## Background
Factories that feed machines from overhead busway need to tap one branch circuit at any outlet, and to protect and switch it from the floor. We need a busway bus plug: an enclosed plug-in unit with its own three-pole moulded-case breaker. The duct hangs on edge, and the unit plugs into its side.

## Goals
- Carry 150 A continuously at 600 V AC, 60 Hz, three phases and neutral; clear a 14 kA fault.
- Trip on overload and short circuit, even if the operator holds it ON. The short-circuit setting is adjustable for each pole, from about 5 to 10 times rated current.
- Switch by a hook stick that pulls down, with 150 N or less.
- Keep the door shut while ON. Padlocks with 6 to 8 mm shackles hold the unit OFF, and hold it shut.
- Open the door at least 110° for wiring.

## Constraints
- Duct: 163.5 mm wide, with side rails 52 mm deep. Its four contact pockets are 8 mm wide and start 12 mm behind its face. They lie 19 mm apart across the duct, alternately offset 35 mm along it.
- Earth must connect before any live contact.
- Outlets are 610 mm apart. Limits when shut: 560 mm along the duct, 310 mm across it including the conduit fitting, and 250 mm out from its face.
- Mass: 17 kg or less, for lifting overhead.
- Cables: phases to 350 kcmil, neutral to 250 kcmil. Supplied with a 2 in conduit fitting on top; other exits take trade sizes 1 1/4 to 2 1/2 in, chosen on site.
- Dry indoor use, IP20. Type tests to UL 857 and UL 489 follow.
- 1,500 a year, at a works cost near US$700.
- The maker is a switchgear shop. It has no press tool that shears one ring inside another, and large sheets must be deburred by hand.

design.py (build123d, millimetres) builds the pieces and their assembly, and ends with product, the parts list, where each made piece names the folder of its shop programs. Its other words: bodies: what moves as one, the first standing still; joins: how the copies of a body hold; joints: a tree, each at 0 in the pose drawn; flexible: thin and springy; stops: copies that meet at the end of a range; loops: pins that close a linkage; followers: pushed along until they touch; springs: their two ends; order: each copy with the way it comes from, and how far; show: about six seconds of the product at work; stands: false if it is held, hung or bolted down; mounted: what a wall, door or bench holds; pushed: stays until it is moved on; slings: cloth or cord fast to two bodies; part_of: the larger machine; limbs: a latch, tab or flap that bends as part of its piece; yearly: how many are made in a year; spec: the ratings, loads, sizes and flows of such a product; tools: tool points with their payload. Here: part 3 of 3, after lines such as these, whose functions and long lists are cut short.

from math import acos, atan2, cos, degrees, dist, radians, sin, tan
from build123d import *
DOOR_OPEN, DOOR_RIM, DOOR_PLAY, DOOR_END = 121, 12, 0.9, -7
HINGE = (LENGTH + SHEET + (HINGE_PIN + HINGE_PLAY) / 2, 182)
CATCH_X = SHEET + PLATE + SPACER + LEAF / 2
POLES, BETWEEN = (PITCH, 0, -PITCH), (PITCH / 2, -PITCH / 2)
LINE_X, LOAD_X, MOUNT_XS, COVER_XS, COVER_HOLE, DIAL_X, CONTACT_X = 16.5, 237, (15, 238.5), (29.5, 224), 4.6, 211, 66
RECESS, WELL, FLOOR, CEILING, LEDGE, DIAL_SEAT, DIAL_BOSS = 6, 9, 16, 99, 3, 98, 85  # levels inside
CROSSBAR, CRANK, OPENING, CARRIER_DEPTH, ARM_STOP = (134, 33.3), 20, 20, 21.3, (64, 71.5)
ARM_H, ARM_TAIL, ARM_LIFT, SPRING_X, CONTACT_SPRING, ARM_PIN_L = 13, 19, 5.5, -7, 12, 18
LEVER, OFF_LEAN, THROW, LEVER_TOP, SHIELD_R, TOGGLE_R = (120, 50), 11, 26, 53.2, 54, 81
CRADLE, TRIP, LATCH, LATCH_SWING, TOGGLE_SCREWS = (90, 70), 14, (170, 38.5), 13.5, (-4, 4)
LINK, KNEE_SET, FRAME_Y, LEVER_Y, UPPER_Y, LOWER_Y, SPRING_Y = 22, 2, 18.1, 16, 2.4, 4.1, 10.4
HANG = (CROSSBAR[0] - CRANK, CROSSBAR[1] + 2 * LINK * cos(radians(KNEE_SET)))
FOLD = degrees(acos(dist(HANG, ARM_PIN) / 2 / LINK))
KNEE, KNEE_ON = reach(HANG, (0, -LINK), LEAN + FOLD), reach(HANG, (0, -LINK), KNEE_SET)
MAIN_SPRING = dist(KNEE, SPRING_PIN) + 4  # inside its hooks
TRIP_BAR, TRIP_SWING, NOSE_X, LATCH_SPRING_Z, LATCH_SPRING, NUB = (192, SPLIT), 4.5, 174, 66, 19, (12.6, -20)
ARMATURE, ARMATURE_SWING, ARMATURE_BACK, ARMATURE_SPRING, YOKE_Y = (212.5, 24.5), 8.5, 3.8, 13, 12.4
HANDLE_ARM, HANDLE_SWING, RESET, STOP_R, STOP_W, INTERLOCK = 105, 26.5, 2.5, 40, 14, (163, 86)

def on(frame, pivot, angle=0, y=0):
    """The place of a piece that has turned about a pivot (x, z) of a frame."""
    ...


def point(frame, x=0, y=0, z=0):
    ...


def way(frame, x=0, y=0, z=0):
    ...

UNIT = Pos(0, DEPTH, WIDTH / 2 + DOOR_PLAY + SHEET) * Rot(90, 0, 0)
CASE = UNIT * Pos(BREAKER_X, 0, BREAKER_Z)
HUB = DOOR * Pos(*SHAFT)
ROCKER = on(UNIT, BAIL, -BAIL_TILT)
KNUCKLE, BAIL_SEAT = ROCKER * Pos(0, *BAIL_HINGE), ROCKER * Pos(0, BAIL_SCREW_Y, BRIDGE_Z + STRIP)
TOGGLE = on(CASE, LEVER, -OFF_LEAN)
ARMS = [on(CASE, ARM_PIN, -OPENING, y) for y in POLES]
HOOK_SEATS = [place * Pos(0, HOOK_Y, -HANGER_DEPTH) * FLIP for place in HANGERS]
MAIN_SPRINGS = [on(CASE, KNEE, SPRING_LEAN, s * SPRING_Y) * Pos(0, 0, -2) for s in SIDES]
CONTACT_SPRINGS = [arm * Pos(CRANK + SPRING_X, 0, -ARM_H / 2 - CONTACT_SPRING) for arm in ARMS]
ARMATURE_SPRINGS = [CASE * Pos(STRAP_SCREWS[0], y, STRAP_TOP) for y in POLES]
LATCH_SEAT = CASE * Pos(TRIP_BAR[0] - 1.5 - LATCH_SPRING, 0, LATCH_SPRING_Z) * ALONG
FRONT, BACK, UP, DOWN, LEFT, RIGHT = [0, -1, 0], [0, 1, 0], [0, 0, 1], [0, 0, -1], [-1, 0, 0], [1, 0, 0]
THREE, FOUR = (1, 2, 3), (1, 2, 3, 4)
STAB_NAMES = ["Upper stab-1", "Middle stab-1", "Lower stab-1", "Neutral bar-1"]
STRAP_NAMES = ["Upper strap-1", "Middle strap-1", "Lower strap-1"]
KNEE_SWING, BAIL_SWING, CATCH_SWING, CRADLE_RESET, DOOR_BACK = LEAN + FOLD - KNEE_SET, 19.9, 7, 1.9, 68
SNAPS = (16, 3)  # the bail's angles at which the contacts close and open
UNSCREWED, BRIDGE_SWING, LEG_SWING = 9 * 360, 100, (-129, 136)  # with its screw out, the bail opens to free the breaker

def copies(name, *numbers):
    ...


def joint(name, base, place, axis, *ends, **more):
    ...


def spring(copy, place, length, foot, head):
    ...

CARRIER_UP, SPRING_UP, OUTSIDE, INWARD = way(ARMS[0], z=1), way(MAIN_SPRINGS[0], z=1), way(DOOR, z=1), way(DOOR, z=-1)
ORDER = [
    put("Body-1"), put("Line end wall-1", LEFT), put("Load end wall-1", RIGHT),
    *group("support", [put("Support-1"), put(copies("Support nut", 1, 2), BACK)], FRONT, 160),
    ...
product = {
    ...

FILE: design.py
    "bodies": {
        "box": ["Body-1"],
        "door": ["Door-1", "Door label-1", "Door leaf-1", "Hinge pin-1", "Bush-1", "Bush nut-1", "Handle stop-1",
                 "Interlock hook-1", "Handle wave washer-1", "Nameplate-1", *copies("Nameplate rivet", 1, 2, 3, 4)],
        "handle": ["Handle-1", "Lock ear-1", "Shaft-1", "Cam-1", *copies("Shaft washer", 1, 2), *copies("Shaft lock washer", 1, 2),
                   *copies("Shaft bolt", 1, 2)],
        "bail": ["Lower leg-1", "Leg leaf-1"],
        "bridge": ["Bridge-1", "Yoke-1", "Bridge leaf-1", "Bail pin-1"],
        "upper leg": ["Upper leg-1", "Peg-1", "Peg-2", "Bail nut-1"],
        "bail screw": ["Bail screw-1"],
        "toggle": ["Lever-1", "Toggle-1", "Anchor pin-1", "Reset pin-1", *copies("Toggle screw", 1, 2)],
        "cradle": ["Cradle-1", "Frame pin-1"],
        "upper link": ["Link-1", "Link-2", "Link pin-1"],
        "lower link": ["Link-3", "Link-4", "Knee pin-1"],
        "crossbar": ["Crossbar-1", *copies("Arm pin", *THREE), *copies("Contact spring", *THREE)],
        "latch": ["Latch-1", "Frame pin-2"],
        "trip bar": ["Trip bar-1", "Latch blade-1", *copies("Calibration screw", *THREE)],
        **{f"hook {n}": [f"Hook-{n}"] for n in FOUR},
        **{f"arm {n}": [f"Contact arm-{n}", f"Contact tip-{n + 3}"] for n in THREE},
        **{f"armature {n}": [f"Armature-{n}", f"Keeper-{n}", *copies("Keeper rivet", 3 * n - 2, 3 * n - 1, 3 * n)] for n in THREE},
        **{f"dial {n}": [f"Dial-{n}", f"Dial clip-{n}"] for n in THREE},
    },
    "joins": [
        # Spot and projection welds
        *[[name, "Body-1", "weld"] for name in
          ["Line end wall-1", "Load end wall-1", "Support-1", *copies("Hanger", 1, 2, 3, 4), *copies("Bail pivot", 1, 2)]],
        ["Door leaf-1", "Door-1", "weld"], ["Handle stop-1", "Door-1", "weld"], ["Yoke-1", "Bridge-1", "weld"],
        ["Bridge leaf-1", "Bridge-1", "weld"], ["Leg leaf-1", "Lower leg-1", "weld"], ["Interlock hook-1", "Door-1", "weld"],
        ["Lock ear-1", "Handle-1", "weld"],
        *[[f"Braid-{n}", f"{name}-{n}", "weld"] for n in THREE for name in ("Contact arm", "Heater")],
        *[[f"Frame nut-{n}", frame, "weld"] for n, frame in enumerate(2 * ["Upper frame-1", "Lower frame-1"], 1)],
        # The tips and heaters are silver brazed by torch
        *[[f"Heater-{n}", f"Load strap-{n}", "solder"] for n in THREE],
        *[[f"Contact tip-{n}", f"Fixed contact-{n}", "solder"] for n in THREE],
        *[[f"Contact tip-{n + 3}", f"Contact arm-{n}", "solder"] for n in THREE],
        ["Hinge pin-1", "Door leaf-1", "crimp"], ["Bail pin-1", "Bridge leaf-1", "crimp"], ["Trip bar-1", "Latch blade-1", "overmould"],
        ["Door label-1", "Door-1", "glue"], *[[f"{name} label-1", "Breaker cover-1", "glue"] for name in ("Rating", "Fault", "Seal")],
        ["Seal label-1", "Breaker base-1", "glue"],
        # Nuts and studs are clinched: the sheet flows into their undercuts, which are not drawn
        *[[name, "Body-1", "press"] for name in ["Wall nut-1", "Wall nut-2", "Earth stud-1", *copies("Wall stud", *FOUR)]],
        *[[bolt, STAB_NAMES[n - 1], "press"] for n in THREE for bolt in copies("Stab bolt", 2 * n - 1, 2 * n)],
        *[[f"Heater nut-{n}", f"Heater-{n}", "press"] for n in THREE],
        *[[f"Terminal nut-{n}", bar, "press"] for n, bar in enumerate(STRAP_NAMES + 2 * ["Neutral bar-1"], 1)],
        *[[f"Hook stud-{n}", f"Hanger-{n}", "press"] for n in FOUR],
        *[[f"Hinge stud-{n}", "Wall leaf-1", "press"] for n in THREE],
        *[[f"{name}-{n}", seat, "press"] for name, seat in (("Support nut", "Support-1"), ("Lug peg", "Neutral link-1")) for n in (1, 2)],
        *[[f"Arm pin-{n}", "Crossbar-1", "press"] for n in THREE],  # held by a knurl that is not drawn
        *[[f"Armature pin-{n}", f"Magnet yoke-{n}", "press"] for n in THREE],
        *[[pin, seat, "press"] for pin, seat in (
            ("Peg-1", "Upper leg-1"), ("Peg-2", "Upper leg-1"), ("Bail nut-1", "Upper leg-1"),
            ("Frame pin-1", "Cradle-1"), ("Frame pin-2", "Latch-1"), ("Reset pin-1", "Lever-1"),
            ("Lever pivot-1", "Upper frame-1"), ("Lever pivot-2", "Lower frame-1"), ("Anchor pin-1", "Lever-1"),
            ("Link pin-1", "Link-1"), ("Link pin-1", "Link-2"), ("Knee pin-1", "Link-3"), ("Knee pin-1", "Link-4"))],
        *[[f"Dial clip-{n}", f"Dial-{n}", "clamp"] for n in THREE],
    ],
    "joints": [
        joint("door", "box", on(UNIT, HINGE), DOWN, -DOOR_BACK, DOOR_OPEN, holds_by="hand", after={"catch": CATCH_SWING}),
        # The light washer holds the handle while the door is open; shut, the breaker's springs hold it at ON or OFF, or draw it midway on a trip.
        # The cradle need not move first: past OFF the reset pin pushes it down to reset
        joint("handle", "door", HUB, OUTSIDE, -RESET, HANDLE_SWING, holds_by=["Handle wave washer-1", "Handle-1"],
              after={"door": DOOR_OPEN, "cradle": -CRADLE_RESET, "crossbar": 0}),
        joint("bail", "box", ROCKER, DOWN, -1.9, BAIL_SWING),
        # The upper leg turns on its own stud in the box, and is pegged to the bridge
        joint("upper leg", "bail", ROCKER, DOWN, *LEG_SWING, holds_by="hand", after={"bail screw": UNSCREWED, "bridge": BRIDGE_SWING}),
        joint("bail screw", "upper leg", BAIL_SEAT, way(ROCKER, z=1), 0, UNSCREWED, type="screw", pitch=0.7, comes_out=True),
        joint("bridge", "bail", KNUCKLE, way(KNUCKLE, x=1), 0, BRIDGE_SWING, holds_by="hand", after={"bail screw": UNSCREWED}),
        joint("toggle", "box", TOGGLE, DOWN, -2.2, THROW),
        # The cradle trips with the door open too, and with the handle held or free
        joint("cradle", "box", on(CASE, CRADLE), DOWN, -CRADLE_RESET, TRIP,
              after={"door": DOOR_OPEN, "handle": HANDLE_SWING, "trip bar": TRIP_SWING, "latch": LATCH_SWING, "crossbar": 0}),
        joint("upper link", "cradle", on(CASE, HANG), UP, -8, KNEE_SWING),
        joint("lower link", "upper link", on(CASE, KNEE), DOWN, -8, 2 * (FOLD - KNEE_SET)),
        joint("crossbar", "box", on(CASE, CROSSBAR), DOWN, 0, OPENING, after={"cradle": 0}),
        joint("trip bar", "box", on(CASE, TRIP_BAR), UP, 0, TRIP_SWING, holds_by="load"),
        joint("latch", "box", on(CASE, LATCH), UP, 0, LATCH_SWING, after={"trip bar": TRIP_SWING}),
        *[joint(f"arm {n}", "crossbar", place, UP, 0, ARM_LIFT) for n, place in zip(THREE, ARMS)],
        *[joint(f"armature {n}", "box", on(CASE, ARMATURE, 0, y), DOWN, -ARMATURE_BACK, ARMATURE_SWING, holds_by="load")
          for n, y in zip(THREE, POLES)],
        # Half a turn of a dial sets the magnetic trip from about 750 to 1500 A
        *[joint(f"dial {n}", "box", CASE * Pos(DIAL_X, y, DIAL_SEAT), FRONT, holds_by=[f"Dial wave washer-{n}", f"Dial-{n}"])
          for n, y in zip(THREE, POLES)],
        *[joint(f"hook {n}", "box", place, BACK, holds_by=[f"Hook washer-{n}", f"Hook-{n}"]) for n, place in zip(FOUR, HOOK_SEATS)],
    ],
    "loops": [{"between": ["lower link", "crossbar"], "at": point(ARMS[1]), "axis": UP}],
    "followers": [
        {"joint": "bail", "between": ["Yoke-1", "Cam-1"], "pushed": True},  # toward OFF, by the bridge's lip
        {"joint": "toggle", "between": ["Toggle-1", "Yoke-1", "Bridge-1"], "pushed": True},
        *[{"joint": f"arm {n}", "between": [f"Contact tip-{n + 3}", f"Contact tip-{n}"], "toward": -1} for n in THREE],
        *[{"joint": f"armature {n}", "between": [f"Armature-{n}", f"Dial-{n}"], "toward": -1} for n in THREE],
    ],
    "stops": [{"joint": name, "at": at, "between": pair} for name, at, *pair in [
        ("door", DOOR_OPEN, "Door-1", "Body-1"), ("door", -DOOR_BACK, "Door-1", "Wall leaf-1"),
        ("handle", -RESET, "Handle-1", "Handle stop-1"), ("handle", HANDLE_SWING, "Handle-1", "Handle stop-1"),
        ("bridge", 0, "Bridge-1", "Upper leg-1"), ("bridge", BRIDGE_SWING, "Bridge leaf-1", "Body-1"),
        ("toggle", THROW, "Lever-1", "Frame pin-1"),
        ("crossbar", 0, "Contact arm-2", "Breaker cover-1"), ("upper link", KNEE_SWING, "Knee pin-1", "Cradle-1"),
        ("cradle", TRIP, "Cradle-1", "Frame pin-3"), ("trip bar", 0, "Latch blade-1", "Latch-1"),
        *[(f"arm {n}", 0, f"Contact arm-{n}", "Crossbar-1") for n in THREE]]],
    "springs": [
        *[spring(f"Main spring-{n}", place, MAIN_SPRING, "lower link", "toggle") for n, place in enumerate(MAIN_SPRINGS, 1)],
        *[spring(f"Contact spring-{n}", place, CONTACT_SPRING, "crossbar", f"arm {n}") for n, place in zip(THREE, CONTACT_SPRINGS)],
        *[spring(f"Armature spring-{n}", place, ARMATURE_SPRING, "box", f"armature {n}") for n, place in zip(THREE, ARMATURE_SPRINGS)],
        spring("Latch spring-1", LATCH_SEAT, LATCH_SPRING, "latch", "trip bar"),
    ],
    "slings": [[f"Braid-{n}", "box", f"arm {n}"] for n in THREE],  # woven copper that never comes taut
    "limbs": [{"name": "catch", "of": "Catch-1", "box": [[0, -8, 162], [22, 8, 215]], "at": point(UNIT, CATCH_X, 0, 162), "axis": DOWN,
               "range": [0, CATCH_SWING]}],
    "order": ORDER,
    "show": [
        # The main springs snap the crossbar shut at about 21 degrees of the toggle, and open at 4
        {"move": {"bail": SNAPS[0]}, "seconds": 0.7}, {"move": {"bail": BAIL_SWING - 0.5, "crossbar": OPENING, "cradle": 0}, "seconds": 0.2},
        {"move": {"bail": SNAPS[1]}, "seconds": 0.7}, {"move": {"bail": 0, "crossbar": 0, "cradle": 0, "catch": CATCH_SWING}, "seconds": 0.2},
        {"move": {"door": DOOR_OPEN}, "seconds": 1.4}, {"move": {"catch": 0}, "seconds": 0.2},
        {"move": {"handle": HANDLE_SWING * SNAPS[0] / BAIL_SWING}, "seconds": 0.8},
        {"move": {"handle": HANDLE_SWING, "crossbar": OPENING, "cradle": 0}, "seconds": 0.2},
        {"move": {"trip bar": TRIP_SWING}, "seconds": 0.2}, {"move": {"latch": LATCH_SWING}, "seconds": 0.2},
        {"move": {"crossbar": 0, "cradle": TRIP}, "seconds": 0.2},
        {"move": {"handle": HANDLE_SWING / 2 + 2.5, "crossbar": 0, "cradle": TRIP}, "seconds": 0.3},
        {"move": {"handle": -RESET, "cradle": -CRADLE_RESET, "crossbar": 0}, "seconds": 0.8},
        {"move": {"latch": 0}, "seconds": 0.2}, {"move": {"trip bar": 0}, "seconds": 0.2},
    ],
    "stands": False,
    "mounted": copies("Hanger", 1, 2, 3, 4),
    "part_of": "plug-in busway",
    "spec": {
        "volts": 600, "amps": 150, "hz": 60, "ka": 14, "watts_lost": 45, "cooling": "AN", "ip": 20,  # plugged in and shut
        "hot": dict.fromkeys(copies("Heater", *THREE), 110),  # at 150 A
        "mates": [["Earth stud-1", "stud M6"], ["Fixed contact-2", "lug M6"]],
        "swap": {"pull": FRONT, "grip": "Body-1", "release": "Hook nut-1", "live": False, "tools": True},
        "work": [{"drive": "handle", "by": "arm", "out": "toggle", "travel": THROW + 1, "newtons": 7500}],  # N mm to reset
        "loads": [{"joint": "handle", "newtons": 150}],
    },
}
